**Kick-off: hand-cranked grain mill and flaker**

Home bakers and muesli eaters want flakes pressed fresh from whole grain, without a motor. Our kitchen-shop customers ask for a countertop mill that does this by hand and also makes coarse flour in several passes. We plan 20,000 a year.

**Use**
- Wheat, oats and barley, kernels up to 3.5 mm thick. Flakes from 0.6 to 1.2 mm thick.
- At least five repeatable settings, changed without tools and holding under load.
- Room for at least 0.25 litre of grain, and at least 0.3 litre of product.
- One filling a day for ten years, in a dusty kitchen.
- Whatever stores grain or product lifts off for hand washing. The rest is only brushed.

**Limits**
- With the crank off, it fits a cupboard space 170 mm wide, 150 mm deep and 210 mm high.
- Mass at most 2.2 kg.
- Steady cranking takes no more than 40 N at the grip. A jam with 100 N there must break nothing.
- A 12 mm test finger must not reach the working parts from the filling side.
- Materials touching food must suit Regulation (EC) No 1935/2004.

**Holding down**
The mill works at a table edge, held by the common pasta-machine clamp, which we don't redesign. Its level arm is 8 to 12 mm across and enters 20 to 35 mm above the table. Its frame stands 20 mm out from the edge. Tightened by hand, it pulls down with about 600 N. The mill must stay down with 50 N anywhere on the grip.

**Cost and factory**
Factory cost is to stay under 25 euros. The maker is a kitchenware factory that works mainly in pressed metal. It has no welding bay, and its assembly benches have hand presses of 10 kN at most.

The designer's answer:

## What the grain asks for

Flakes must be squeezed, not cut, which rules out a burr mill: it only makes meal. So rollers do the work. Their first problem is drawing in a 3.5 mm kernel. With 25 mm rollers 0.3 mm apart, the contact angle is acos(25.3/28.5) = 27 degrees, which needs a friction of 0.52. Smooth rollers with a friction of 0.3 would have to be about 72 mm across. Two side by side would nearly fill the 150 mm depth, before any guard. I choose 25 mm rollers with a knurl and a face of 88.5 mm. That the knurl reaches 0.52 isn't shown yet: if 3.5 mm kernels slip in a test, it must be cut coarser or the rollers must grow.

I assume a peak of 500 N forcing the upper rollers apart and 4 N m at the crank in steady work. Both need testing. The jam gives 100 N x 127 mm = 12.7 N m.

## Three rollers in a triangle

Two rollers would flake, but flour would need more passes. A third, below, adds a second nip. Three in a vertical line would stand about 29 mm taller than a triangle and bring the mill to 217 mm, over the limit. In the triangle, two rollers take the grain from above and the lower one carries it on.

The crank turns the lower roller. A 20-tooth gear drives 14 teeth on the movable upper roller, and a second such pair drives the fixed one. The upper rollers therefore run at 1.43 and 2.04 times crank speed, and the difference stretches each kernel into a flake.

The gears sit outside the side plates, so their grease stays away from the food.

## One knob for two gaps

Two screw-driven bearing slides could set the gap, but the user would have to keep them parallel. Instead, the movable roller runs on an 8 mm rod whose ends are 0.7 mm off centre. Turning it through 120 degrees moves both roller ends alike. The upper gap goes from 1.35 to 0.30 mm and the lower one from 1.21 to 0.15 mm.

The knob has six index holes, 24 degrees apart, over a fixed pin. Pulling it 2.5 mm against a spring frees it. The grain's torque on the rod is 500 N x 0.7 mm = 0.35 N m, or 26 N on the pin at 13.5 mm radius.

The roller's bushes sit near the rod's ends, 9.3 mm from its supports. Bending is 250 N x 9.3 mm over 49.5 mm³, or 47 MPa. Off-centre bushes in the covers set the finest gap once, at the factory.

The gear centres move by about 1 mm with the knob. The teeth of module 1.5 are therefore long: at the widest setting they still overlap by 2.7 mm, and at the closest the tips clear the roots by 0.3 mm.

## Sides that carry the load

Cast sides would need machining and a bought-in casting. The cost aim and the factory's trade favour drawn steel: 1.5 mm plates with 1.2 mm covers, chromed. Without welding, four shouldered tie rods hold the plates 92 mm apart, and tabs in slots locate the inner sheets. The rod's ends run in the covers, so each cover is dowelled on two standoffs riveted to its plate. The spreading force closes within each side.

The lower roller is stainless 303, because the steel crank is pushed into it again and again. The upper two are hard-anodised aluminium 6061; in steel they would add about 0.39 kg and take the mill to 2.33 kg.

## Crank and table edge

At a radius of 100 mm, 4 N m would take the whole 40 N. At 127 mm it takes 31 N. The grip then sweeps 46 mm below the table top, so the crank side stands at the edge. The arm leans outward to pass the clamp's frame, and pulls out of its square socket for storage: with it the mill is 256 mm wide.

The 7 mm arm is bolt steel 23MnB4, hardened. At the socket mouth a jam load at the grip's far end gives 355 MPa of bending and 189 MPa of torsion, 482 MPa combined. Soft mild steel would bend; class 8.8 yields at 640 MPa or more, but the class has still to be specified.

The clamp pulls on the left plate. If the feet stood inboard of it, a push on the grip would tip the mill over them with no help from the clamp. I put them at 57 mm from the middle, about 10 mm beyond the plate.

## Feeding, catching and cleaning

The hopper's throat is 11 mm wide: three kernels, and less than the test finger. Two ribs drop through the top plate to keep grain between the roller crests. The hopper rests on the two guards. The tray stands on a bridge and straddles the base; it lifts 16 mm and draws out. Both are clear SAN.

## Making 20,000 a year

- **Sheet:** base, plates and covers are blanked, drawn, trimmed and pierced, with holes made after the draw. The aluminium guards and stainless bridge come from progressive dies, the top plate from a compound die. One guard serves front and back.
- **Rollers, rod and grip:** turned from bar, with flats milled where needed.
- **Crank arm:** upset, bent, milled, drilled and tapped, then hardened and chromed.
- **Gears, plain bushes and calibration bushes:** sintered. Teeth and bore form together, so the gears need no hobbing. Tooth roots are rounded to 0.8 mm. The crank gear and its pinion are then hardened, and the pinion's hub and bore ground after that.
- **Standoffs, tie rods and locking pin:** cold-headed.
- **Knob:** die-cast zinc with a turned groove. Its cap is moulded ABS; both are chromed.
- **Hopper, tray and thrust washers:** moulded, the first two with draft.
- **Feet and spring:** cut from rubber sheet, and coiled from wire.

Bought parts are the PTFE-lined hub bushes, circlips, screws, nuts, washers, the pointer rivet and the grip's spring pin.

## Order of assembly

1. Fit nuts, standoffs and bushes to the plates, and the tie rods to the left plate. Upsetting a standoff's 9 mm tail takes at least 64 mm² x 205 MPa = 13 kN, too much for the benches, so that riveting must move to the press shop. The self-clinching M3 nuts must be pressed in there too, as in steel sheet they usually need more than 10 kN.
2. Press the crank pinion, through the plate, into the movable roller. I estimate 5 kN, within the bench presses' 10 kN.
3. Add the other rollers, top plate, bridge and guards, then the right plate and its nuts. Press in the roller gear.
4. Fit base and feet, then the two remaining gears with their clips.
5. Pass the adjusting rod through, screw on the covers with their bushes and pins already fitted, and set the gaps.
6. Fit knob, spring, washer, nut and cap, then crank, hopper and tray.

## Check against the brief

- **Flakes of 0.6 to 1.2 mm:** the gap range covers them. Play and bending may add about 0.17 mm at peak load, which leaves 0.47 mm at the finest. Flake quality and flour: to be tested.
- **Settings:** met, six where five are asked, without tools, locked by the pin.
- **Volumes:** met, 0.31 litre of grain (at least 0.25) and 0.35 litre of product (at least 0.3).
- **Space:** met, 144 mm wide (146.5 with the knob pulled), 132 deep and 188 high, in a space of 170 x 150 x 210.
- **Mass:** met by estimate, 1.94 kg of 2.2.
- **Cranking force:** 31 N at the assumed 4 N m; to be tested.
- **Jam:** to be tested. I estimate 680 MPa at the crank gear's tooth roots. Plain sintered steel, with a strength of about 730, would leave only 7% in hand, too little where a snapped tooth throws the hand forward. The crank gear and its pinion are therefore of hardened sintered nickel steel, FN-0205-155HT, with at least 1,070 MPa: 1.57 times the estimate.
- **Clamp fit:** met for the arm's width and height, with a 13 mm hole in the plate, 28 mm above the table, behind a 20 mm one in the cover. Its length is to be tested, as the tray begins about 5 mm inside the plate.
- **Staying down:** to be tested. With the clamp's arm bearing on the plate, 600 N x 10 mm plus 19 N x 57 mm is 7.1 N m, which holds 59 N at the grip's far end, 120 mm beyond the feet. If the arm bore on the cover instead, nearly all of that lever would be lost, and a 13 mm hole there would let it. The cover's hole is therefore 20 mm wide. Its lower edge lies 3.5 mm below the plate's and 10 mm further out, so the level arm bears on the plate and can lean 19 degrees before it touches the cover. The test must show that the tightened clamp leans less.
- **Test finger:** met, 11 mm throat, and an 11.5 mm slot below it when the hopper is off, both under 12 mm.
- **Washing:** met; hopper and tray lift off.
- **Food contact and ten-year life:** to be tested.
- **Cost:** not costed; a priced parts list has to be set against the 25 euros before release. Pressed sides, sintered gears and the shared guard serve it.

Weak spots still open:
- A child's finger could pass the throat, and with the tray out the lower roller can be reached from below. The mill is not for children alone. A deeper throat and a guard under the lower roller must be worked out before release.
- Flakes are bulkier than grain, so a full hopper can overfill the tray. The hopper needs a fill mark, or the tray more room.
- The tray's opening is 83 mm long under 88.5 mm rollers, so a little meal may fall beside it. The face must shrink, or chutes lead the meal inward.
- With a 600 N clamp, a 100 N jam can lift the mill. To hold it, the feet would have to stand about 64 mm from the middle, on a wider base.

design.py (build123d, millimetres) builds the pieces and their assembly, and ends with product, the parts list, where each made piece names the folder of its shop programs. Its other words: bodies: what moves as one, the first standing still; joins: how the copies of a body hold; joints: a tree, each at 0 in the pose drawn; after: joints that move first; holds_by: the pair that keeps a setting, or hand, or load; flexible: thin and springy; stops: copies that meet at the end of a range; followers: pushed along until they touch; springs: their two ends; order: each copy with the way it comes from, and how far; show: about six seconds of the product at work; stands: false if it is held, hung or bolted down; mounted: what a wall, door or bench holds; comes_out: pulls right out; pushed: stays until it is moved on; edge: stands at a table's edge; yearly: how many are made in a year; spec: the ratings, loads, sizes and flows of such a product.

FILE: design.py
"""Hand-cranked three-roller grain mill and flaker."""
from math import acos, atan2, cos, degrees, hypot, pi, radians, sin, sqrt, tan

from build123d import *


# Base and feet
BASE_L, BASE_W, BASE_H, BASE_T = 130, 110, 8.5, 1.5
BASE_CORNER, BASE_EDGE = 6, 3
FOOT, FOOT_H, FOOT_AT = (10, 28, 3), 9.5, (57, 36)  # hard rubber sheet of 3/8 inch, far outside the clamp's hole to give it a lever
BASE_TOP = FOOT_H + BASE_T
BOLT_X, BOLT_Y = 52.5, 17  # four screws through the base into the side plates
CLINCH_D, CLINCH_H, CLINCH_SHANK = 6.3, 1.5, 4.2  # self-clinching M3 nuts
M3, M3_CLEAR, M4, M4_PITCH, M4_CLEAR = 3, 3.6, 4, 0.7, 4.5
LOCK_NUT_H = 5  # ISO 10511 M4

# Sides: drawn flat, x across, y the height above the table, z outward from the plate's inner face
SIDE_X = 46
ANKLE, WAIST, SHOULDER, PEAK_Z = (27, 23), (47.5, 96.5), (41, 141), 148
SIDE_CORNER = 5
PLATE_T, PLATE_RIM, PLATE_EDGE = 1.5, 4, 3
FLANGE_W, FLANGE_L, NOTCH_L = 43, 11.5, 10  # the plate's foot, and the cover's notch over it
POST_D, POST_L, POST_TAIL, POST_HEAD = 14, 12, 9, (10.5, 0.6)  # standoffs, riveted into the side plates
DOWEL_D, DOWEL_L, POST_TAP = 6, 1.1, 7  # their ends dowel the covers, which carry the adjusting rod
COVER_T, COVER_EDGE, COVER_INSET, COVER_LIP = 1.2, 2.5, 1.65, 2.8
COVER_H = POST_L + COVER_T
COVER_X = SIDE_X + COVER_H
STEP, STEP_LOW, STEP_HIGH = 1.5, 70, 80  # the cover swells over the gears
CLAMP_D, CLAMP_Z = 13, 28  # takes the arm of a pasta machine's table clamp, 8 to 12 across
CLAMP_CLEAR = 20  # the cover's hole around it, wider so that the arm bears only on the plate
CRANK_HOLE, ROD_HOLE = 13, 17
TIE_D, TIE_END = 6, 8
TIE_HIGH, TIE_LOW = (34.5, 134.7), (39.7, 98.5)
TIES = [(s * y, z) for y, z in (TIE_HIGH, TIE_LOW) for s in (-1, 1)]

# Sheets between the sides, each with tabs in slots of the side plates
SPAN = 2 * SIDE_X - 0.5
SHEET_T, TAB_W, TAB_L, TAB_R, TAB_PLAY = 2, 8, 2.4, 0.6, 0.4
TOP_W, TOP_Z, TOP_TAB = 48, 134.5, 16
FEED_SLOT, RIB_SLOT = (56, 11.5), (84, 2.4)
BRIDGE_W, BRIDGE_H, BRIDGE_R, BRIDGE_T = 54, 7, 1.5, 1  # the tray stands on it
GUARD_T, GUARD_R, HOOK_R, HOOK_LIP, GUARD_TAB = 0.8, 1.5, TIE_D / 2 + 0.1, 2, 4
GUARD_LEAN, GUARD_TUCK, GUARD_FOLD = 9, 9, 50  # the three faces, in degrees from upright
GUARD_FACES = (37.2, 16, 10.5)  # their lengths, inside

# Rollers; z of each round piece is the mill's x
ROLLER_D, FACE = 25, 88.5  # over the crests of the knurl, which is drawn plain
JOURNAL_D, SEAT_D = 14, 10
FLATS = {SEAT_D: 7, JOURNAL_D: 11}  # across the two flats that drive a gear
PLAY, SINTER_PLAY, TIGHT = 0.06, 0.06, 0.05  # off each shaft; onto each sintered bore; onto each press fit
ANODIC, JOURNAL_LEAD = 0.03, 0.5  # the fixed roller's journals are turned under size for their hard anodising, and chamfered
BUSH_D, BUSH_L, BUSH_FLANGE, BUSH_T = 18, 4.3, 24, 1.5
GEAR_X, GEAR_W, SHAFT_END = 49.3, 6, 57.4
HUB_D, HUB_GRIP, HUB_TIGHT = 14, 11, 0.08  # the hubs of the movable roller's gears are pressed dry into its ends
HUB_LEAD = (1, 0.2)  # a ground taper leads each hub in: length, depth
LINER_D, LINER_L = 10, 10  # a wrapped bush in each hub runs on the adjusting rod
CLIP_X = GEAR_X + GEAR_W + 0.15
CLIPS = {SEAT_D: (9.6, 1), JOURNAL_D: (13.4, 1)}  # DIN 471: groove diameter, ring thickness
SOCKET, SOCKET_L, SOCKET_MOUTH, PILOT_D, PILOT_L = 7.15, 14, 9.3, 7.3, 18  # the crank's square socket

# Gears of 20 degrees: module, teeth, shift, tip and root radius; the long teeth stay in mesh at the widest gaps
UNDERCUT = (0.8, 0.05)  # the pinions' flanks are hollow below the base circle, to clear the gears' tips at the finest gaps: length, depth
PINION = (1.5, 14, 0.05, 12.35, 8.2, UNDERCUT)
CRANK_GEAR = (1.5, 20, -0.27, 16.65, 12.45)
ROLLER_GEAR = (1.5, 20, -0.18, 16.75, 12.6)
STEP_UP = CRANK_GEAR[1] / PINION[1]  # from the lower roller to the movable one, and again to the fixed one
PRESSURE, BACKLASH = radians(20), 0.25
ROOT_R = 0.8  # the sintered teeth have fully rounded roots

# Axes (y, z). The eccentric swings the movable roller toward both others, from the coarsest setting, as drawn, to flour:
# the upper gap closes from 1.4 to 0.3 and the lower from 1.2 to 0.15; at the four settings between, flakes pass the lower one unground
FIXED, KNOB, THROW, FLOUR_GAP = (12.6, 114), (-13.4, 113.5), 0.7, 0.15
SETTINGS, SETTING_ANGLE = 6, 24
SWING = (SETTINGS - 1) * SETTING_ANGLE
MOVABLE = (KNOB[0] + THROW * cos(radians(SWING)), KNOB[1] + THROW * sin(radians(SWING)))
LOWER = (0, KNOB[1] - sqrt((ROLLER_D + FLOUR_GAP) ** 2 - (KNOB[0] + THROW) ** 2))
LEFT_POSTS = [(s * 34, FIXED[1]) for s in (-1, 1)]
RIGHT_POSTS = [(32.5, 117), (18, 92)]  # to the rear of the knob

# Gap adjuster
ROD_D, ROD_PLAY, ROD_END_D, ROD_FLATS, ROD_FLOAT = 8, 0.04, 6.5, 5.2, 0.6
ROD_SHOULDER = COVER_X - COVER_T  # the spring draws it against the knob-side bush
ROD_THREAD_L, RELIEF_D, RELIEF_W = 6.5, 3.1, 1.1  # M4
CAL_AF, CAL_HEAD, CAL_D, CAL_OFF = 14, 2, 12, 0.3
PULL = 2.5
PIN_R, PIN_D, PIN_L, PIN_TAIL, PIN_HEAD = 13.5, 3.5, 4, 2.5, (3.8, 0.8)
INDEX_SLOT = (4.5, 3.65)  # longer than the pin is wide, for the calibration bush moves the knob
POINTER_R, POINTER_D = 20, 2
KNOB_X = COVER_X + CAL_HEAD  # the knob's floor lies on the calibration bush
KNOB_NECK_R, KNOB_R, KNOB_WALL = 18, 19.7, 1.4
KNOB_SKIRT, KNOB_NECK, KNOB_FLARE, KNOB_H = 1.5, 5.1, 9.1, 13.6  # from the floor's back
KNOB_HUB_D, LUG_D = 10.5, 3
TICK = (0.8, 0.3)
PRY_NOTCH = (6, 1)  # under the knob, for a blade that levers the cap off
CAP_RIM, CAP_H = 1.8, 4.2
CAP_SPIGOT, CAP_BEAD, CAP_NIB = 4.4, 0.5, 8  # two nibs on the cap, their backs at 45 degrees
CAP_GROOVE = (3.1, 1.1, 0.5)  # they snap into it: land, width, depth
SPRING_D, SPRING_WIRE, SPRING_L, SPRING_FREE = 14, 1, 8, 14
WASHER_X, WASHER_T = KNOB_X + KNOB_WALL + SPRING_L, 1.2

# Crank
CRANK_D, CRANK_R, CRANK_POSE, CRANK_BEND = 7, 127, -141.5, 10.5
CRANK_ELBOW, CRANK_WRIST = 79, 112
SQUARE, SQUARE_CORNERS, SQUARE_LEAD = 7, 9.5, 0.8  # on the rod's upset end
GRIP_X, GRIP_L, GRIP_D, GRIP_NOSE_D, GRIP_NOSE, GRIP_ROUND = 122, 55, 22, 16, 14, 4
GRIP_BORE, GRIP_BORE_L, GRIP_RECESS = 7.2, 44, 12
GRIP_TAP, GRIP_WASHER = 9, (9, 4.3, 0.8)  # an M4 screw and its washer keep the grip on
EAR_D, EAR_L = 2, 10

# Hopper and tray
WALL = 2
HOPPER_L, HOPPER_W, HOPPER_TOP, HOPPER_DRAFT, HOPPER_CORNER = 99, 88, 188, 2.5, 3.5
HOPPER_CREASE = 4.5  # each end stands out to an upright crease, at so many degrees
FUNNEL_TOP, FUNNEL_LOW, THROAT_Z, THROAT = 160, 138.5, 137, (54, 11)  # the throat is three kernels wide
SKIRT_GAP, SKIRT_TIP = 0.6, 1.4
LEG_AT, LEG_D, LEG_WALL = (40.5, TIE_HIGH[0]), 7, 1.1
RIB_Y, RIB_L, RIB_T, RIB_Z = 11, 82, 1.1, 128
TRAY_TOP, TRAY_FLOOR, TRAY_H, TRAY_CORNER = (87, 132), (78, 121), 38.5, 3.5
TRAY_LEG, TRAY_LEG_T, TRAY_STRADDLE = 15.5, 1.8, 112

UP = (Align.CENTER, Align.CENTER, Align.MIN)
DOWN = (Align.CENTER, Align.CENTER, Align.MAX)


def polar(at, r, angle):
    return (at[0] + r * cos(radians(angle)), at[1] + r * sin(radians(angle)))


def bearing(a, b):
    return degrees(atan2(b[1] - a[1], b[0] - a[0]))


def flipped(points):
    return [(-y, z) for y, z in points]


def ring(outer, bore, height):
    with BuildPart() as part:
        Cylinder(outer / 2, height, align=UP)
        Hole(bore / 2)
    return part.part


def tapped_hole(at, depth):
    """The room of a blind M4 thread, drilled three pitches deeper."""
    with BuildPart() as hole:
        with Locations(at):
            Cylinder(M4 / 2, depth, align=DOWN)
            Cylinder((M4 - M4_PITCH) / 2, depth + 3 * M4_PITCH, align=DOWN)
    return hole.part


CAL = (KNOB[0], KNOB[1] - CAL_OFF)
PIN, POINTER = polar(KNOB, PIN_R, 0), polar(KNOB, POINTER_R, 90)
GUARD_START = polar(TIE_HIGH, HOOK_R, GUARD_LEAN)
GUARD_KNEE = polar(GUARD_START, GUARD_FACES[0], GUARD_LEAN - 90)
GUARD_HEEL = polar(GUARD_KNEE, GUARD_FACES[1], -GUARD_TUCK - 90)
GUARD_END = polar(GUARD_HEEL, GUARD_FACES[2], -GUARD_FOLD - 90)
GUARD_TAB_AT = polar(polar(GUARD_END, GUARD_TAB / 2, 90 - GUARD_FOLD), GUARD_T / 2, -GUARD_FOLD)
GUARD_TOP = TIE_HIGH[1] + HOOK_R + GUARD_T
TRAY_Z = BASE_TOP + BRIDGE_H


# ---------------------------------------------------------------- frame
def base_form(inset=0, past=0):
    """The base as a solid; with an inset, the room inside it."""
    with BuildPart() as form:
        with BuildSketch(Plane.XY.offset(-inset)):
            RectangleRounded(BASE_L - 2 * inset, BASE_W - 2 * inset, BASE_CORNER - inset)
        extrude(amount=inset - BASE_H - past)
        fillet(form.edges().group_by(Axis.Z)[-1], BASE_EDGE - inset)
    return form.part


def make_base():
    with BuildPart() as base:
        add(base_form())
        add(base_form(BASE_T), mode=Mode.SUBTRACT)
        with GridLocations(2 * BOLT_X, 2 * BOLT_Y, 2, 2):
            Hole(M3_CLEAR / 2)
    return base.part


def make_foot():
    with BuildPart() as foot:
        with BuildSketch():
            RectangleRounded(*FOOT)
        extrude(amount=FOOT_H)
    return foot.part


def side_outline(inset):
    half = [(ANKLE[0], BASE_TOP), ANKLE, WAIST, SHOULDER]
    with BuildSketch() as outline:
        Polygon(*half, (0, PEAK_Z), *flipped(half[::-1]), align=None)
        fillet(outline.vertices(), SIDE_CORNER)
        if inset:
            offset(amount=-inset)
    return outline.sketch


def plate_form(inset=0, past=0):
    with BuildPart() as form:
        with BuildSketch(Plane.XY.offset(inset)):
            add(side_outline(inset))
        extrude(amount=FLANGE_L + past - inset)
        fillet(form.edges().group_by(Axis.Z)[0], PLATE_EDGE - inset)
    return form.part


def plate_holes(left):
    """Place and diameter of each round hole in a side plate."""
    holes = [(FIXED, BUSH_D), (LOWER, BUSH_D), (KNOB, ROD_HOLE), *[(at, M4_CLEAR) for at in TIES]]
    holes += [(at, POST_TAIL) for at in (LEFT_POSTS if left else RIGHT_POSTS)]
    return [((-y, z), d) for (y, z), d in holes + [((0, CLAMP_Z), CLAMP_D)]] if left else holes


def plate_slots():
    """Place, size and angle of each slot for a tab."""
    slots = [((s * TOP_TAB, TOP_Z + SHEET_T / 2), TAB_W, SHEET_T, 0) for s in (-1, 1)]
    slots += [((s * GUARD_TAB_AT[0], GUARD_TAB_AT[1]), GUARD_TAB, GUARD_T, s * (90 - GUARD_FOLD)) for s in (-1, 1)]
    slots += [((0, TRAY_Z - BRIDGE_T / 2), TAB_W, BRIDGE_T, 0)]
    return [(at, (length + TAB_PLAY, max(t + TAB_PLAY, PLATE_T)), angle) for at, length, t, angle in slots]


def side_plate(left):
    with BuildPart() as plate:
        add(plate_form())
        add(plate_form(PLATE_T), mode=Mode.SUBTRACT)
        with BuildSketch(Plane.XY.offset(PLATE_RIM)):  # trimmed to a low rim, except at the foot
            add(side_outline(-1))
            with Locations((0, BASE_TOP)):
                Rectangle(FLANGE_W, 4 * PLATE_T, mode=Mode.SUBTRACT)
        extrude(amount=FLANGE_L, mode=Mode.SUBTRACT)
        with BuildSketch():
            for at, d in plate_holes(left):
                with Locations(at):
                    Circle(d / 2)
            for at, size, angle in plate_slots():
                with Locations(at):
                    Rectangle(*size, rotation=angle)
        extrude(amount=PLATE_T, mode=Mode.SUBTRACT)
        with BuildSketch(Plane.XZ.offset(-BASE_TOP)):
            with Locations((-BOLT_Y, BOLT_X - SIDE_X), (BOLT_Y, BOLT_X - SIDE_X)):
                Circle(CLINCH_SHANK / 2)
        extrude(amount=-PLATE_T, mode=Mode.SUBTRACT)
    return plate.part


def make_left_plate():
    return side_plate(left=True)


def make_right_plate():
    return side_plate(left=False)


def cover_form(inset=0, past=0):
    high, low = COVER_H - inset, COVER_H - STEP - inset
    with BuildPart() as form:
        with BuildSketch(Plane.XY.offset(COVER_LIP - past)):
            add(side_outline(COVER_INSET + inset))
        extrude(amount=high - COVER_LIP + past)
        with BuildSketch(Plane.YZ) as step:
            Polygon((0, low), (STEP_LOW, low), (STEP_HIGH, high), (PEAK_Z, high), (PEAK_Z, 2 * high), (0, 2 * high), align=None)
            fillet(step.vertices().filter_by_position(Axis.X, STEP_LOW, STEP_HIGH), 20)
        extrude(amount=WAIST[0], both=True, mode=Mode.SUBTRACT)
        face = [f for f in form.faces() if f.normal_at().Z > 0.9]
        fillet([e for e in form.edges() if sum(e in f.edges() for f in face) == 1], COVER_EDGE - inset)
    return form.part


def cover_holes(left):
    holes = [(CAL, CAL_D), *[(at, DOWEL_D) for at in (LEFT_POSTS if left else RIGHT_POSTS)]]
    if left:
        return [((-y, z), d) for (y, z), d in holes + [(LOWER, CRANK_HOLE), ((0, CLAMP_Z), CLAMP_CLEAR)]]
    return holes + [(PIN, PIN_TAIL), (POINTER, POINTER_D)]


def side_cover(left):
    with BuildPart() as cover:
        add(cover_form())
        add(cover_form(COVER_T), mode=Mode.SUBTRACT)
        with Locations((0, BASE_TOP)):  # clears the nuts of the base screws
            Box(FLANGE_W, 2 * (COVER_INSET + COVER_EDGE), NOTCH_L, align=UP, mode=Mode.SUBTRACT)
        for at, d in cover_holes(left):
            with Locations(at):
                Hole(d / 2)
    return cover.part


def make_left_cover():
    return side_cover(left=True)


def make_right_cover():
    return side_cover(left=False)


def make_standoff(head=POST_HEAD):
    with BuildPart() as post:
        Cylinder(head[0] / 2, head[1], align=DOWN)
        Cylinder(POST_TAIL / 2, PLATE_T, align=UP)
        with Locations((0, 0, POST_L)):
            Cylinder(POST_D / 2, POST_L - PLATE_T, align=DOWN)
            Cylinder((DOWEL_D - PLAY) / 2, DOWEL_L, align=UP)
        add(tapped_hole((0, 0, POST_L + DOWEL_L), POST_TAP), mode=Mode.SUBTRACT)
    return post.part


def make_tie_rod():
    with BuildPart() as rod:
        Cylinder(M4 / 2, 2 * (SIDE_X + TIE_END))
        Cylinder(M4 / 2, 2 * (SIDE_X + M4_PITCH), mode=Mode.SUBTRACT)
        Cylinder((M4 - 0.65 * M4_PITCH) / 2, 2 * (SIDE_X + M4_PITCH))  # the rolled threads end a pitch short of the shoulders
        Cylinder(TIE_D / 2, 2 * SIDE_X)
    return rod.part


def make_guard():
    with BuildPart() as guard:
        with BuildSketch(Plane.YZ):
            with BuildLine():
                hook = CenterArc(TIE_HIGH, HOOK_R, GUARD_LEAN, 180 - GUARD_LEAN)
                Line(hook @ 1, hook @ 1 - (0, HOOK_LIP))
                FilletPolyline(GUARD_START, GUARD_KNEE, GUARD_HEEL, GUARD_END, radius=GUARD_R)
                offset(amount=GUARD_T, side=Side.RIGHT)
            make_face()
        extrude(amount=SPAN / 2, both=True)
        with BuildSketch(Plane.YZ):
            with Locations(GUARD_TAB_AT):
                Rectangle(GUARD_TAB, GUARD_T, rotation=90 - GUARD_FOLD)
        extrude(amount=SPAN / 2 + TAB_L, both=True)
    return guard.part


def make_top_plate():
    with BuildPart() as plate:
        with BuildSketch() as outline:
            Rectangle(SPAN, TOP_W)
            with GridLocations(0, 2 * TOP_TAB, 1, 2):
                Rectangle(SPAN + 2 * TAB_L, TAB_W)
            fillet(outline.vertices(), TAB_R)
            RectangleRounded(*FEED_SLOT, SHEET_T / 2, mode=Mode.SUBTRACT)
            with GridLocations(0, 2 * RIB_Y, 1, 2):
                RectangleRounded(*RIB_SLOT, SHEET_T / 2, mode=Mode.SUBTRACT)
        extrude(amount=SHEET_T)
    return plate.part


def make_bridge():
    with BuildPart() as bridge:
        Box(SPAN, BRIDGE_W, BRIDGE_H, align=DOWN)
        fillet(bridge.edges().filter_by(Axis.X).group_by(Axis.Z)[-1], BRIDGE_R + BRIDGE_T)
        offset(amount=-BRIDGE_T, openings=[*bridge.faces().filter_by(Axis.X), bridge.faces().sort_by(Axis.Z)[0]])
        Box(SPAN + 2 * TAB_L, TAB_W, BRIDGE_T, align=DOWN)
    return bridge.part


# ---------------------------------------------------------------- rollers and gears
def gear_seat(d):
    """A shaft end outside a side plate, with the flats that drive a gear and the groove for its circlip."""
    groove, ring = CLIPS[d]
    with BuildPart() as seat:
        with Locations((0, 0, GEAR_X)):
            Cylinder((d - PLAY) / 2, SHAFT_END - GEAR_X, align=UP)
        chamfer(seat.edges().sort_by(Axis.Z)[-1], 0.2)
        with BuildSketch(Plane.XY.offset(CLIP_X)):
            Circle(d / 2)
            Circle(groove / 2, mode=Mode.SUBTRACT)
        extrude(amount=ring + 0.1, mode=Mode.SUBTRACT)
        Box(FLATS[d] - PLAY, 2 * d, 2 * SHAFT_END + d, mode=Mode.INTERSECT)
    return seat.part


def roller_body():
    with BuildPart() as roller:
        Cylinder(ROLLER_D / 2, FACE)
        chamfer(roller.edges().filter_by(GeomType.CIRCLE), 0.3)
    return roller.part


def make_lower_roller():
    with BuildPart() as roller:
        add(roller_body())
        Cylinder((JOURNAL_D - PLAY) / 2, 2 * GEAR_X)
        add(mirror(gear_seat(JOURNAL_D), Plane.XY, mode=Mode.PRIVATE))
        with Locations((0, 0, -SHAFT_END)):
            Box(SOCKET, SOCKET, SOCKET_L, align=UP, mode=Mode.SUBTRACT)
            Cylinder(PILOT_D / 2, PILOT_L, align=UP, mode=Mode.SUBTRACT)
            Cone(SOCKET_MOUTH / 2, 0, SOCKET_MOUTH / 2, align=UP, mode=Mode.SUBTRACT)
    return roller.part


def make_fixed_roller():
    with BuildPart() as roller:
        add(roller_body())
        Cylinder((JOURNAL_D - PLAY - ANODIC) / 2, 2 * GEAR_X)
        chamfer([roller.edges().sort_by(Axis.Z)[end] for end in (0, -1)], JOURNAL_LEAD)
        add(gear_seat(SEAT_D))
    return roller.part


def make_movable_roller():
    with BuildPart() as roller:
        add(roller_body())
        Hole(HUB_D / 2)
    return roller.part


def make_bush(stock=0):
    with BuildPart() as bush:
        Cylinder(BUSH_FLANGE / 2, BUSH_T, align=DOWN)
        Cylinder((BUSH_D + TIGHT) / 2 + stock, BUSH_L - BUSH_T, align=UP)
        Hole(JOURNAL_D / 2 - stock)
    return bush.part


def make_thrust_washer():
    """Keeps the movable roller off the side plate, and shuts the hole between the meal and the gears."""
    return ring(BUSH_FLANGE, HUB_D + HUB_TIGHT + 0.2, BUSH_T)


def teeth_of(module, teeth, shift, tip, root, undercut=None):
    base = module * teeth / 2 * cos(PRESSURE)
    thick = module * (pi / 2 + 2 * shift * tan(PRESSURE)) - BACKLASH / 2

    def flank(r, less=0):
        a = acos(min(base / r, 1))
        return polar((0, 0), r, degrees(thick / (module * teeth) + tan(PRESSURE) - PRESSURE - tan(a) + a - less / r))

    with BuildSketch() as tooth:
        with BuildLine():
            involute = Spline([flank(base + (tip - base) * (k / 6) ** 2) for k in range(7)])
            foot = involute @ 0
            if undercut:
                length, depth = undercut
                foot = ThreePointArc(foot, flank(base - length / 2, depth), flank(base - length)) @ 1
            Polyline(foot, flank(root - 1), (root - 1, 0))
            mirror(about=Plane.XZ)
            ThreePointArc(involute @ 1, (tip, 0), ((involute @ 1).X, -(involute @ 1).Y))
        make_face()
    with BuildSketch() as outline:
        Circle(root)
        with PolarLocations(0, teeth):
            add(tooth.sketch)
        fillet([v for v in outline.vertices() if abs(hypot(v.X, v.Y) - root) < 0.01], ROOT_R)
    return outline.sketch

def seated_gear(form, bore):
    with BuildPart() as wheel:
        extrude(teeth_of(*form), GEAR_W, dir=(0, 0, 1))
        with BuildSketch():
            Circle((bore + SINTER_PLAY) / 2)
            Rectangle(FLATS[bore] + SINTER_PLAY, 2 * bore, mode=Mode.INTERSECT)
        extrude(amount=GEAR_W, mode=Mode.SUBTRACT)
    return wheel.part


def hub_gear(form, stock):
    with BuildPart() as wheel:
        extrude(teeth_of(*form), GEAR_W, dir=(0, 0, 1))
        Cylinder((HUB_D + HUB_TIGHT) / 2 + stock, GEAR_X - FACE / 2 + HUB_GRIP, align=DOWN)
        if not stock:
            tip = wheel.faces().sort_by(Axis.Z)[0]
            chamfer(tip.edges(), *HUB_LEAD[::-1], reference=tip)
        Hole(LINER_D / 2 - stock)
    return wheel.part


def make_crank_gear():
    return seated_gear(CRANK_GEAR, JOURNAL_D)

def make_crank_pinion(stock=0):
    return hub_gear(PINION, stock)


def make_roller_gear(stock=0):
    return hub_gear(ROLLER_GEAR, stock)


def make_roller_pinion():
    return seated_gear(PINION, SEAT_D)


# ---------------------------------------------------------------- gap adjuster
def make_adjusting_rod():
    with BuildPart() as rod:
        with Locations((0, 0, -KNOB_X)):
            Cylinder((ROD_END_D - PLAY) / 2, KNOB_X + WASHER_X, align=UP)
        chamfer(rod.edges().sort_by(Axis.Z)[0], 0.3)
        with Locations((THROW, 0, ROD_SHOULDER)):
            Cylinder((ROD_D - ROD_PLAY) / 2, 2 * ROD_SHOULDER - ROD_FLOAT, align=DOWN)
        with BuildSketch(Plane.XY.offset(KNOB_X - 0.3)):  # the knob slides on these flats
            Circle(ROD_END_D)
            Rectangle(2 * ROD_END_D, ROD_FLATS - PLAY, mode=Mode.SUBTRACT)
        extrude(amount=WASHER_X, mode=Mode.SUBTRACT)
        with Locations((0, 0, WASHER_X + RELIEF_W)):
            Cylinder(M4 / 2, ROD_THREAD_L - RELIEF_W, align=UP)
            Cylinder(RELIEF_D / 2, RELIEF_W, align=DOWN)
    return rod.part


def make_calibration_bush(stock=0):
    """Its bore is off centre: turning the head with a 14 mm socket sets the finest gaps and brings the rollers parallel."""
    with BuildPart() as bush:
        with BuildSketch():
            RegularPolygon(CAL_AF / 2, 6, major_radius=False)
        extrude(amount=CAL_HEAD)
        fillet(bush.edges().filter_by(Axis.Z), 0.5)
        Cylinder((CAL_D + TIGHT) / 2 + stock, COVER_T, align=DOWN)
        with Locations((0, CAL_OFF)):
            Hole(ROD_END_D / 2 - stock)
    return bush.part


def pry_notch():
    with BuildPart() as notch:
        with BuildSketch(Plane.XY.offset(KNOB_H)):
            with Locations((0, -KNOB_R)):
                Rectangle(PRY_NOTCH[0], 4 * KNOB_WALL)
        extrude(amount=-PRY_NOTCH[1], taper=10)
    return notch.part


def knob_casting():
    bore, lean = KNOB_R - KNOB_WALL, 0.1
    with BuildPart() as knob:
        with BuildSketch(Plane.XZ) as section:
            inner = KNOB_NECK_R - KNOB_WALL
            hub, hub_top = KNOB_HUB_D / 2, KNOB_WALL + SPRING_L - PULL
            Polygon((0, 0), (inner - lean, 0), (inner, -KNOB_SKIRT), (KNOB_NECK_R - lean, -KNOB_SKIRT), (KNOB_NECK_R, KNOB_NECK),
                    (KNOB_R - lean, KNOB_FLARE), (KNOB_R, KNOB_H), (bore + lean, KNOB_H), (bore - lean / 2, KNOB_H - CAP_SPIGOT - 0.3),
                    (inner, KNOB_NECK + 0.3), (inner - 2 * lean, KNOB_WALL), (hub + lean, KNOB_WALL), (hub - lean, hub_top), (0, hub_top), align=None)
            fillet([v for v in section.vertices() if abs(v.Y - KNOB_WALL) < 0.01], 0.4)
        revolve()
        with BuildSketch():
            Circle(ROD_END_D / 2 + 0.05)
            Rectangle(2 * ROD_END_D, ROD_FLATS + 0.1, mode=Mode.INTERSECT, rotation=SWING)
        extrude(amount=KNOB_H, taper=-0.75, mode=Mode.SUBTRACT)
        with BuildSketch():
            with PolarLocations(PIN_R, SETTINGS, angular_range=SWING, endpoint=True):
                SlotOverall(*INDEX_SLOT)
        extrude(amount=KNOB_WALL, mode=Mode.SUBTRACT)
        touch = degrees(acos(1 - ((PIN_D + LUG_D) / 2 + 0.1) ** 2 / (2 * PIN_R**2)))
        with Locations(polar((0, 0), PIN_R, -touch), polar((0, 0), PIN_R, SWING + touch)):  # these meet the pin at both ends of the scale
            Cylinder(LUG_D / 2, KNOB_SKIRT, align=DOWN)
        with BuildSketch(Plane.XY.offset(-KNOB_SKIRT)):
            with PolarLocations(KNOB_NECK_R, SETTINGS, start_angle=90, angular_range=SWING, endpoint=True):
                Rectangle(2 * (TICK[1] + lean), TICK[0])
        extrude(amount=KNOB_NECK, taper=1, mode=Mode.SUBTRACT)
        add(pry_notch(), mode=Mode.SUBTRACT)
    return knob.part


def make_knob():
    land, width, depth = CAP_GROOVE
    with BuildPart() as knob:
        add(knob_casting())
        with Locations((0, 0, KNOB_H - land)):
            Cylinder(KNOB_R - KNOB_WALL + depth, width, align=DOWN, mode=Mode.SUBTRACT)
    return knob.part


def make_knob_cap():
    spigot, land = KNOB_R - KNOB_WALL - 0.1, CAP_GROOVE[0] - 0.1
    rim, eaves = (KNOB_R - 0.1, CAP_RIM), (spigot - 0.9, CAP_RIM - 0.9)
    with BuildPart() as cap:
        with BuildSketch(Plane.XZ) as section:
            with BuildLine():
                Polyline(rim, (KNOB_R, 0), (spigot, 0), (spigot, -land), (spigot + CAP_BEAD, -land - CAP_BEAD), (spigot + CAP_BEAD, -land - CAP_BEAD - 0.15),
                         (spigot - 0.05, -CAP_SPIGOT), (spigot - 0.8, -CAP_SPIGOT), eaves)
                TangentArc((0, CAP_H), rim, tangent=(1, 0))
                TangentArc((0, CAP_H - KNOB_WALL), eaves, tangent=(1, 0))
                Line((0, CAP_H), (0, CAP_H - KNOB_WALL))
            make_face()
            for corner, r in ((rim, 1.6), (eaves, 0.5)):
                fillet(section.vertices().sort_by_distance(corner)[0], r)
        revolve()
        with BuildSketch(Plane.XY.offset(-land)):
            Circle(KNOB_R)
            Circle(spigot, mode=Mode.SUBTRACT)
            Rectangle(CAP_NIB, 3 * KNOB_R, mode=Mode.SUBTRACT)
        extrude(amount=-CAP_SPIGOT, mode=Mode.SUBTRACT)
    return cap.part


def make_knob_spring():
    with BuildPart() as spring:
        Cylinder(SPRING_D / 2, SPRING_L, align=UP)
        Hole(SPRING_D / 2 - SPRING_WIRE)
    return spring.part


def make_locking_pin():
    with BuildPart() as pin:
        Cylinder(PIN_D / 2, PIN_L, align=UP)
        fillet(pin.edges().sort_by(Axis.Z)[-1], 0.4)
        Cylinder(PIN_TAIL / 2, COVER_T, align=DOWN)
        with Locations((0, 0, -COVER_T)):  # riveted over inside the cover
            Cylinder(PIN_HEAD[0] / 2, PIN_HEAD[1], align=DOWN)
    return pin.part


# ---------------------------------------------------------------- crank
CRANK_TIP = SHAFT_END - SOCKET_L
CRANK_END = GRIP_X + GRIP_BORE_L + 0.2
EAR_X = GRIP_X - EAR_D / 2 - 0.2


def make_crank_arm():
    with BuildPart() as rod:
        with BuildSketch(Plane.XY.offset(-SHAFT_END)):
            Rectangle(SQUARE, SQUARE)
        extrude(amount=SOCKET_L)
        chamfer(rod.edges().group_by(Axis.Z)[-1], SQUARE_LEAD)
        Cylinder(SQUARE_CORNERS / 2, SHAFT_END, align=DOWN, mode=Mode.INTERSECT)
        with BuildLine(Plane.XZ):
            FilletPolyline((0, -SHAFT_END), (0, -CRANK_ELBOW), (CRANK_R, -CRANK_WRIST), (CRANK_R, -CRANK_END), radius=CRANK_BEND)
        with BuildSketch(Plane.XY.offset(-SHAFT_END)):
            Circle(CRANK_D / 2)
        sweep()
        add(tapped_hole(Location((CRANK_R, 0, -CRANK_END), (180, 0, 0)), GRIP_TAP), mode=Mode.SUBTRACT)
        with Locations((CRANK_R, 0, -EAR_X)):
            Cylinder(EAR_D / 2, EAR_L, rotation=(90, 0, 0), mode=Mode.SUBTRACT)
    return rod.part


def grip_section():
    with BuildSketch() as section:
        Polygon((0, 0), (GRIP_NOSE_D / 2, 0), (GRIP_D / 2, GRIP_NOSE), (GRIP_D / 2, GRIP_L), (0, GRIP_L), align=None)
        for corner, r in (((GRIP_NOSE_D / 2, 0), 1.5), ((GRIP_D / 2, GRIP_NOSE), 20), ((GRIP_D / 2, GRIP_L), GRIP_ROUND)):
            fillet(section.vertices().sort_by_distance(corner)[0], r)
    return section.sketch


def make_grip():
    with BuildPart() as grip:
        with BuildSketch(Plane.XZ):
            add(grip_section())
        revolve()
        with Locations((0, 0, GRIP_L)):
            CounterBoreHole(GRIP_BORE / 2, GRIP_RECESS / 2, GRIP_L - GRIP_BORE_L)
    return grip.part


# ---------------------------------------------------------------- hopper and tray
def hopper_size(z, inset):
    less = 2 * (inset + (HOPPER_TOP - z) * tan(radians(HOPPER_DRAFT)))
    return HOPPER_L - less, HOPPER_W - less


def stack(levels, crease=0, r=0):
    """A flat-faced solid through rectangles from the top down, each given as (z, length, width), with corners of radius r; their ends may stand out to a crease."""
    with BuildPart() as solid:
        for z, length, width in levels:
            x, y = length / 2, width / 2
            end = [(x, -y), (x + y * tan(radians(crease)), 0), (x, y)] if crease else [(x, -y), (x, y)]
            with BuildSketch(Plane.XY.offset(z)) as level:
                Polygon(*end, *flipped(end[::-1]), align=None)
                if r:
                    fillet([v for v in level.vertices() if abs(v.Y) > 1], r)
        loft(ruled=True)
    return solid.part


def hopper_room():
    """What holds the grain: box, funnel and throat."""
    levels = [(z, *hopper_size(z, WALL)) for z in (HOPPER_TOP, FUNNEL_TOP)]
    return stack(levels + [(FUNNEL_LOW, *THROAT), (THROAT_Z, *THROAT)], HOPPER_CREASE, HOPPER_CORNER - WALL)


def make_hopper():
    under, brim, root = hopper_size(SHOULDER[1], SKIRT_TIP), hopper_size(FUNNEL_TOP, WALL), FUNNEL_TOP - 2.3
    with BuildPart() as skirt:
        add(stack([(z, *hopper_size(z, 0)) for z in (HOPPER_TOP, SHOULDER[1])], HOPPER_CREASE, HOPPER_CORNER))
        add(stack([(root, under[0] - 0.5, under[1] - 0.5), (SHOULDER[1], *under)], HOPPER_CREASE, HOPPER_CORNER - SKIRT_TIP), mode=Mode.SUBTRACT)
        with BuildSketch(Plane.YZ):  # the skirt follows the ridge of the sides
            with Locations((0, SKIRT_GAP)):
                eaves = (2 * SHOULDER[0], 2 * SHOULDER[1] - PEAK_Z)
                Polygon(eaves, (0, PEAK_Z), *flipped([eaves]), align=None)
        extrude(amount=HOPPER_L, both=True, mode=Mode.SUBTRACT)
    with BuildPart() as hopper:
        add(skirt)
        add(stack([(root, brim[0] + 1, brim[1]), (THROAT_Z, THROAT[0] + WALL, THROAT[1] + WALL)], HOPPER_CREASE, HOPPER_CORNER - WALL))
        with BuildSketch(Plane.XY.offset(GUARD_TOP)):  # four hollow legs stand on the guards
            with GridLocations(2 * LEG_AT[0], 2 * LEG_AT[1], 2, 2):
                Circle(LEG_D / 2)
                Circle(LEG_D / 2 - LEG_WALL, mode=Mode.SUBTRACT)
        extrude(amount=FUNNEL_TOP - GUARD_TOP - 1, taper=-0.75)
        with BuildSketch(Plane.XY.offset(RIB_Z)):  # two ribs drop through the top plate and keep the grain between the rollers' crests
            with GridLocations(0, 2 * RIB_Y, 1, 2):
                Rectangle(RIB_L, RIB_T)
        extrude(amount=root - RIB_Z, taper=-0.75)
        add(hopper_room(), mode=Mode.SUBTRACT)
    return hopper.part


def tray_form(inset=0):
    floor = [a + (b - a) * inset / TRAY_H for a, b in zip(TRAY_FLOOR, TRAY_TOP)]
    with BuildPart() as form:
        add(stack([(z, a - 2 * inset, b - 2 * inset) for z, (a, b) in ((TRAY_H, TRAY_TOP), (inset, floor))], r=TRAY_CORNER - inset))
        if inset:
            fillet(form.edges().group_by(Axis.Z)[0], WALL / 2)
    return form.part


def make_tray():
    with BuildPart() as tray:
        with BuildSketch():  # a leg at each end hangs over the base
            RectangleRounded(*TRAY_FLOOR, TRAY_CORNER)
        extrude(amount=-TRAY_LEG, taper=1)
        with BuildSketch():
            RectangleRounded(TRAY_FLOOR[0] - 2 * TRAY_LEG_T, TRAY_FLOOR[1] - 2 * TRAY_LEG_T, TRAY_CORNER - TRAY_LEG_T)
        extrude(amount=-TRAY_LEG, taper=-1, mode=Mode.SUBTRACT)
        add(stack([(0, TRAY_TOP[0], TRAY_STRADDLE), (-TRAY_LEG, TRAY_TOP[0], TRAY_STRADDLE + 2)]), mode=Mode.SUBTRACT)
        add(tray_form())
        add(tray_form(WALL), mode=Mode.SUBTRACT)
    return tray.part


# ---------------------------------------------------------------- bought parts
def make_circlip(d):
    groove, thick = CLIPS[d]
    width, lug = d / 7 + 0.2, d / 5 + 0.6
    with BuildPart() as clip:
        with BuildSketch():
            Rectangle(3 * lug, d, align=(Align.CENTER, Align.MAX))
            Circle(groove / 2 + lug, mode=Mode.INTERSECT)
            with Locations((0, 0.2 * width)):
                Circle(groove / 2 + 0.8 * width)
            Circle(groove / 2, mode=Mode.SUBTRACT)
            Rectangle(lug, d, align=(Align.CENTER, Align.MAX), mode=Mode.SUBTRACT)
        extrude(amount=thick)
    return clip.part


def make_spring_pin():
    with BuildPart() as pin:
        Cylinder(EAR_D / 2, EAR_L)
        chamfer(pin.edges().filter_by(GeomType.CIRCLE), 0.2)
        Hole(0.3 * EAR_D)
        Box(0.12 * EAR_D, EAR_D, EAR_L, align=(Align.CENTER, Align.MIN, Align.CENTER), mode=Mode.SUBTRACT)
    return pin.part


def make_lock_nut():
    with BuildPart() as nut:
        with BuildSketch():
            RegularPolygon(3.5, 6, major_radius=False)
        extrude(amount=3.2)
        Cylinder(3.3, LOCK_NUT_H, align=UP)
        chamfer(nut.edges().sort_by(Axis.Z)[-1], 0.5)
        Hole(M4 / 2)
    return nut.part


def make_clinch_nut():
    with BuildPart() as nut:
        Cylinder(CLINCH_D / 2, CLINCH_H, align=UP)
        Cylinder(CLINCH_SHANK / 2, 0.9, align=DOWN)
        Hole(M3 / 2)
    return nut.part


def make_screw(d, length, head_d, head_h):
    with BuildPart() as screw:
        Cylinder(head_d / 2, head_h, align=UP)
        fillet(screw.edges().sort_by(Axis.Z)[-1], 0.55 * head_h)
        with Locations((0, 0, head_h)):
            for angle in (0, 90):
                Box(d, d / 4.5, 0.6 * head_h, rotation=(0, 0, angle), align=DOWN, mode=Mode.SUBTRACT)
        Cylinder(d / 2, length, align=DOWN)
    return screw.part


def make_pointer():
    with BuildPart() as rivet:
        Cylinder(POINTER_D / 2, COVER_T, align=DOWN)
        for z, turn in ((0, 0), (-COVER_T, 180)):
            with Locations(Location((0, 0, z), (turn, 0, 0))):
                Cone(1.75, 0.6, 1.2, align=UP)
    return rivet.part


# ---------------------------------------------------------------- assembly
def right(x, at=(0, 0), turn=0):
    """On the axis at (y, z), with the piece's z pointing to the knob side."""
    return Plane.YZ.offset(x).location * Location(at, turn)


def left(x, at=(0, 0), turn=0):
    """The same, with the piece's z pointing to the crank side."""
    return Rot(0, 0, 180) * right(x, (-at[0], at[1]), -turn)


def meshed(turn, a, b, driver, driven):
    """The angle at which the gear on axis b meshes with the one on axis a."""
    line = bearing(a, b)
    return line + 180 + (180 - (turn - line) * driver[1]) / driven[1]


MOVABLE_POSE = meshed(CRANK_POSE, LOWER, MOVABLE, CRANK_GEAR, PINION)
FIXED_POSE = meshed(MOVABLE_POSE, MOVABLE, FIXED, ROLLER_GEAR, PINION)
GRIP_AT = polar(LOWER, CRANK_R, CRANK_POSE)
BOLTS = [(s * BOLT_X, t * BOLT_Y) for s in (-1, 1) for t in (-1, 1)]

if __name__ == "__main__":
    tie_rod, guard, bush, cal_bush = make_tie_rod(), make_guard(), make_bush(), make_calibration_bush()
    nut, clinch_nut, post, washer = make_lock_nut(), make_clinch_nut(), make_standoff(), make_thrust_washer()
    foot, liner, base_screw, screw = make_foot(), ring(LINER_D, ROD_D, LINER_L), make_screw(M3, 5, 5.6, 2.4), make_screw(M4, 6, 8, 3.1)
    assembly = Compound(children=[
        Location((0, 0, BASE_TOP)) * make_base(),  # Base-1
        *[Location((s * FOOT_AT[0], t * FOOT_AT[1], 0)) * foot for s in (-1, 1) for t in (-1, 1)],  # Foot
        *[Location((*at, FOOT_H), (180, 0, 0)) * base_screw for at in BOLTS],  # Base screw
        *[Location((*at, BASE_TOP + PLATE_T)) * clinch_nut for at in BOLTS],  # Base nut
        left(SIDE_X) * make_left_plate(),  # Left plate-1
        right(SIDE_X) * make_right_plate(),  # Right plate-1
        *[right(0, at) * tie_rod for at in TIES],  # Tie rod
        *[side(SIDE_X + PLATE_T, at) * nut for side in (left, right) for at in TIES],  # Tie nut
        *[side(SIDE_X, at) * bush for side in (left, right) for at in (LOWER, FIXED)],  # Bush
        *[side(SIDE_X, at) * post for side, posts in ((left, LEFT_POSTS), (right, RIGHT_POSTS)) for at in posts],  # Standoff
        *[Rot(0, 0, turn) * guard for turn in (180, 0)],  # Guard
        Location((0, 0, TOP_Z)) * make_top_plate(),  # Top plate-1
        Location((0, 0, TRAY_Z)) * make_bridge(),  # Bridge-1
        right(0, LOWER, CRANK_POSE) * make_lower_roller(),  # Lower roller-1
        right(0, FIXED, FIXED_POSE) * make_fixed_roller(),  # Fixed roller-1
        right(0, MOVABLE, MOVABLE_POSE) * make_movable_roller(),  # Movable roller-1
        right(-GEAR_X - GEAR_W, LOWER, CRANK_POSE) * make_crank_gear(),  # Crank gear-1
        left(GEAR_X, MOVABLE, MOVABLE_POSE) * make_crank_pinion(),  # Crank pinion-1
        right(GEAR_X, MOVABLE, MOVABLE_POSE) * make_roller_gear(),  # Roller gear-1
        right(GEAR_X, FIXED, FIXED_POSE) * make_roller_pinion(),  # Roller pinion-1
        *[side(FACE / 2, MOVABLE) * washer for side in (left, right)],  # Thrust washer
        *[side(GEAR_X + GEAR_W - LINER_L, MOVABLE) * liner for side in (left, right)],  # Hub bush
        left(CLIP_X, LOWER) * make_circlip(JOURNAL_D),  # Circlip 14-1
        right(CLIP_X, FIXED) * make_circlip(SEAT_D),  # Circlip 10-1
        right(0, KNOB, SWING) * make_adjusting_rod(),  # Adjusting rod-1
        left(SIDE_X) * make_left_cover(),  # Left cover-1
        right(SIDE_X) * make_right_cover(),  # Right cover-1
        *[side(COVER_X, CAL) * cal_bush for side in (left, right)],  # Calibration bush
        *[side(COVER_X, at) * screw for side, posts in ((left, LEFT_POSTS), (right, RIGHT_POSTS)) for at in posts],  # Cover screw
        right(COVER_X, PIN) * make_locking_pin(),  # Locking pin-1
        right(COVER_X, POINTER) * make_pointer(),  # Pointer-1
        right(KNOB_X, KNOB) * make_knob(),  # Knob-1
        right(KNOB_X + KNOB_WALL, KNOB) * make_knob_spring(),  # Knob spring-1
        right(WASHER_X, KNOB) * ring(16, 4.3, WASHER_T),  # Knob washer-1
        right(WASHER_X + WASHER_T, KNOB) * nut,  # Knob nut-1
        right(KNOB_X + KNOB_H, KNOB) * make_knob_cap(),  # Knob cap-1
        right(0, LOWER, CRANK_POSE) * make_crank_arm(),  # Crank arm-1
        right(-EAR_X, GRIP_AT, CRANK_POSE) * Rot(90, 0, 0) * make_spring_pin(),  # Grip pin-1
        left(GRIP_X, GRIP_AT) * make_grip(),  # Grip-1
        left(CRANK_END, GRIP_AT) * ring(*GRIP_WASHER),  # Grip washer-1
        left(CRANK_END + GRIP_WASHER[2], GRIP_AT) * screw,  # Grip screw-1
        Location((0, 0, 0)) * make_hopper(),  # Hopper-1
        Location((0, 0, TRAY_Z)) * make_tray(),  # Tray-1
    ])

X, LEFT, RIGHT, ABOVE, BELOW = [1, 0, 0], [-1, 0, 0], [1, 0, 0], [0, 0, 1], [0, 0, -1]


def made(name, material, finish, **more):
    return {name: {"folder": name.lower().replace(" ", "_"), "material": material, "finish": finish, **more}}


def copies(name, *numbers):
    return [f"{name}-{n}" for n in numbers]


def put(names, way=None, travel=30):
    return {"put": names, "from": way, "travel": travel} if way else {"put": names}


product = {
    "name": "Hand-cranked three-roller grain mill and flaker",
    "yearly": 20000,
    "pieces": {
        **made("Base", "steel DC01", "chrome"),

        **made("Left plate", "steel DC01", "chrome"),
        **made("Right plate", "steel DC01", "chrome"),
        **made("Left cover", "steel DC01", "chrome"),
        **made("Right cover", "steel DC01", "chrome"),
        **made("Foot", "rubber EPDM", "black rubber"),
        **made("Standoff", "stainless steel 304", "stainless steel", set=True),
        **made("Tie rod", "stainless steel 304", "stainless steel"),
        **made("Guard", "aluminium 5052-H32", "anodised aluminium"),
        **made("Top plate", "stainless steel 430", "stainless steel"),
        **made("Bridge", "stainless steel 430", "stainless steel"),
        **made("Lower roller", "stainless steel 303", "stainless steel"),
        **made("Fixed roller", "aluminium 6061-T6", "anodised aluminium"),
        **made("Movable roller", "aluminium 6061-T6", "anodised aluminium"),
        **made("Bush", "sintered bronze", "bronze"),
        **made("Thrust washer", "acetal (POM)", "white plastic"),
        **made("Crank gear", "sintered steel FN-0205-155HT", "blackened steel"),
        **made("Crank pinion", "sintered steel FN-0205-155HT", "blackened steel"),
        **made("Roller pinion", "sintered steel", "blackened steel"),
        **made("Roller gear", "sintered steel", "blackened steel"),
        **made("Adjusting rod", "stainless steel 303", "stainless steel"),
        **made("Calibration bush", "sintered bronze", "bronze"),
        **made("Knob", "zinc", "chrome"),

        **made("Knob cap", "ABS", "chrome"),
        **made("Knob spring", "stainless steel 304", "stainless steel"),
        **made("Locking pin", "stainless steel 304", "stainless steel", set=True),
        **made("Crank arm", "bolt steel 23MnB4", "chrome"),
        **made("Grip", "aluminium 6061-T6", "polished aluminium"),
        **made("Hopper", "SAN", "clear"),
        **made("Tray", "SAN", "clear"),
        "Hub bush": {"bought": f"wrapped composite bush {ROD_D} x {LINER_D} x {LINER_L}", "material": "mild steel strip with sintered bronze and PTFE lining",
                     "finish": "tin-plated steel", "grams": 2.1},
        **{f"Circlip {d}": {"bought": f"shaft circlip DIN 471 {d} x {t}, groove {groove} x {t + 0.1:.1f}", "material": "spring steel", "finish": "blackened spring steel", "flexible": True}
           for d, (groove, t) in CLIPS.items()},
        "Base screw": {"bought": "ISO7045 M3x5"},
        "Cover screw": {"bought": "ISO7045 M4x6"},
        "Base nut": {"bought": "CLINCH M3"},
        "Tie nut": {"bought": "ISO10511 M4"},
        "Grip screw": {"bought": "ISO7045 M4x6"},
        "Grip pin": {"bought": f"slotted spring pin ISO 8752 {EAR_D} x {EAR_L}, heavy duty, 2.82 kN", "material": "stainless spring steel 301", "finish": "stainless steel",
                     "grams": 0.15, "flexible": True},
        "Grip washer": {"bought": "ISO7089 M4"},
        "Pointer": {"bought": f"RIVET {POINTER_D}x{COVER_T}"},
        "Knob washer": {"bought": "large or penny washer M4, 16 x 1.2, zinc steel", "material": "mild steel", "finish": "zinc steel", "grams": 1.8},
        "Knob nut": {"bought": "ISO10511 M4"},
    },
    "bodies": {
        "frame": ["Base-1"],
        "lower roller": ["Lower roller-1", "Crank gear-1", "Circlip 14-1"],
        "crank": ["Crank arm-1", "Grip pin-1", "Grip washer-1", "Grip screw-1"],
        "grip": ["Grip-1"],
        "fixed roller": ["Fixed roller-1", "Roller pinion-1", "Circlip 10-1"],
        "rod": ["Adjusting rod-1", "Knob spring-1", "Knob washer-1", "Knob nut-1"],
        "knob": ["Knob-1", "Knob cap-1"],
        "movable roller": ["Movable roller-1", "Crank pinion-1", "Roller gear-1", *copies("Hub bush", 1, 2), *copies("Thrust washer", 1, 2)],
    },
    "joins": [
        *[[copy, plate, join] for plate, pair in (("Left plate-1", (1, 2)), ("Right plate-1", (3, 4)))
          for name, join in (("Bush", "press"), ("Base nut", "press"), ("Standoff", "stake")) for copy in copies(name, *pair)],
        *[[copy, gear, "press"] for gear, liner in (("Crank pinion-1", "Hub bush-1"), ("Roller gear-1", "Hub bush-2")) for copy in (liner, "Movable roller-1")],
        *[[foot, "Base-1", "glue"] for foot in copies("Foot", 1, 2, 3, 4)],
        ["Calibration bush-1", "Left cover-1", "press"],  # both bushes are turned in their fits once, at the factory
        ["Calibration bush-2", "Right cover-1", "press"],
        ["Locking pin-1", "Right cover-1", "stake"],
        ["Knob cap-1", "Knob-1", "snap"],
        ["Grip pin-1", "Crank arm-1", "press"],
        *[["Hopper-1", guard, "rests"] for guard in copies("Guard", 1, 2)],
        ["Tray-1", "Bridge-1", "rests"],
    ],
    "joints": [
        {"name": "crank", "type": "hinge", "on": "frame", "moves": "lower roller", "at": [0, *LOWER], "axis": X, "holds_by": "hand"},
        {"name": "socket", "type": "slide", "on": "lower roller", "moves": "crank", "at": [-SHAFT_END, *LOWER], "axis": LEFT, "range": [0, SOCKET_L], "comes_out": True},
        {"name": "grip", "type": "hinge", "on": "crank", "moves": "grip", "at": [-GRIP_X - GRIP_BORE_L / 2, *GRIP_AT], "axis": X},
        {"name": "fixed roller", "type": "hinge", "on": "frame", "moves": "fixed roller", "at": [0, *FIXED], "axis": X},
        {"name": "gap", "type": "hinge", "on": "frame", "moves": "rod", "at": [0, *KNOB], "axis": LEFT, "range": [0, SWING],
         "after": {"pull": PULL}, "holds_by": ["Locking pin-1", "Knob-1"]},
        {"name": "pull", "type": "slide", "on": "rod", "moves": "knob", "at": [KNOB_X, *KNOB], "axis": X, "range": [0, PULL]},
        {"name": "movable roller", "type": "hinge", "on": "rod", "moves": "movable roller", "at": [0, *MOVABLE], "axis": LEFT},
    ],
    "stops": [
        {"joint": "pull", "at": 0, "between": ["Knob-1", "Calibration bush-2"]},
        {"joint": "pull", "at": PULL, "between": ["Knob-1", "Knob washer-1"]},
        *[{"joint": "gap", "at": at, "between": ["Knob-1", "Locking pin-1"]} for at in (0, SWING)],
    ],
    # The rollers are geared 20 to 14 twice, across centres that the knob moves; so each pinion is pushed by its gear's teeth, at every setting
    "followers": [{"joint": "movable roller", "between": ["Crank pinion-1", "Crank gear-1"], "pushed": True},
                  {"joint": "fixed roller", "between": ["Roller pinion-1", "Roller gear-1"], "pushed": True}],
    "springs": [{"copy": "Knob spring-1", "from": ["knob", [KNOB_X + KNOB_WALL, *KNOB]], "to": ["rod", [WASHER_X, *KNOB]]}],
    "order": [
        {"group": "handle", "steps": [put(["Crank arm-1"]), put(["Grip pin-1"], [0, *polar((0, 0), 1, CRANK_POSE + 90)]),
                                      *[put([copy], LEFT, 60) for copy in ("Grip-1", "Grip washer-1", "Grip screw-1")]]},
        put(["Left plate-1"]),
        {"put": copies("Base nut", 1, 2), "path": [[0, 0, 5], [-20, 0, 0]]},
        put(copies("Standoff", 1, 2), LEFT),
        put(copies("Bush", 1, 2), RIGHT),
        put(copies("Tie rod", 1, 2, 3, 4), RIGHT),
        put(copies("Tie nut", 1, 2, 3, 4), LEFT),
        {"group": "crank pinion", "steps": [put(["Crank pinion-1"]), put(["Hub bush-1"], LEFT)]},
        put(["@crank pinion"], LEFT),
        *[put([copy], RIGHT, 120) for copy in ("Thrust washer-1", "Movable roller-1", "Thrust washer-2", "Lower roller-1", "Fixed roller-1")],
        put(["Top plate-1", "Bridge-1"], RIGHT, 120),
        put(copies("Guard", 1, 2), RIGHT, 120),
        {"group": "right side", "steps": [put(["Right plate-1"]), {"put": copies("Base nut", 3, 4), "path": [[0, 0, 5], [20, 0, 0]]},
                                          put(copies("Standoff", 3, 4), RIGHT), put(copies("Bush", 3, 4), LEFT)]},
        put(["@right side"], RIGHT, 40),
        put(copies("Tie nut", 5, 6, 7, 8), RIGHT),
        {"group": "roller gear", "steps": [put(["Roller gear-1"]), put(["Hub bush-2"], RIGHT)]},
        put(["@roller gear"], RIGHT),
        put(["Base-1"], BELOW),
        put(copies("Base screw", 1, 2, 3, 4), BELOW),
        put(copies("Foot", 1, 2, 3, 4), BELOW),
        *[put([copy], LEFT) for copy in ("Crank gear-1", "Circlip 14-1")],
        *[put([copy], RIGHT) for copy in ("Roller pinion-1", "Circlip 10-1")],
        put(["Adjusting rod-1"], RIGHT, 130),
        {"group": "left cover", "steps": [put(["Left cover-1"]), put(["Calibration bush-1"], LEFT)]},
        put(["@left cover"], LEFT),
        put(copies("Cover screw", 1, 2), LEFT),
        {"group": "right cover", "steps": [put(["Right cover-1"]), put(["Calibration bush-2", "Locking pin-1", "Pointer-1"], RIGHT)]},
        put(["@right cover"], RIGHT, 40),
        put(copies("Cover screw", 3, 4), RIGHT),  # the calibration bushes are set next, while the knob is off
        *[put([copy], RIGHT) for copy in ("Knob-1", "Knob spring-1", "Knob washer-1", "Knob nut-1", "Knob cap-1")],
        put(["@handle"], LEFT),
        put(["Hopper-1"], ABOVE),
        {"put": ["Tray-1"], "path": [[0, 0, TRAY_LEG + 0.5], [0, -130, 0]]},
    ],
    "show": [
        {"move": {"pull": PULL}, "seconds": 0.4},
        {"move": {"gap": SWING}, "seconds": 1},
        {"move": {"pull": 0}, "seconds": 0.4},
        {"move": {"crank": 1080}, "seconds": 4.2, "steady": True},
    ],
    # The crank swings below the table top; in use a loose table clamp, which is no piece of the mill, holds the left side down at the edge
    "stands": False,
    "mounted": ["Left plate-1"],
    "edge": [-1, 0, BASE_L / 2],
    "spec": {
        "size": [None, None, HOPPER_TOP],
        "work": [{"drive": "crank", "by": "hand", "out": "fixed roller", "travel": 360 * STEP_UP**2, "newtons": 2000}],
        # A hand's 100 N on the jammed crank, its full twist on the locked knob, and the grain that forces the upper rollers apart
        "loads": [{"joint": "crank", "newton_metres": 100 * CRANK_R / 1000}, {"joint": "gap", "newton_metres": 2},
                  *[{"on": roller, "newtons": 500, "way": [0, y, 0]} for roller, y in (("Movable roller-1", -1), ("Fixed roller-1", 1))]],
    },
}
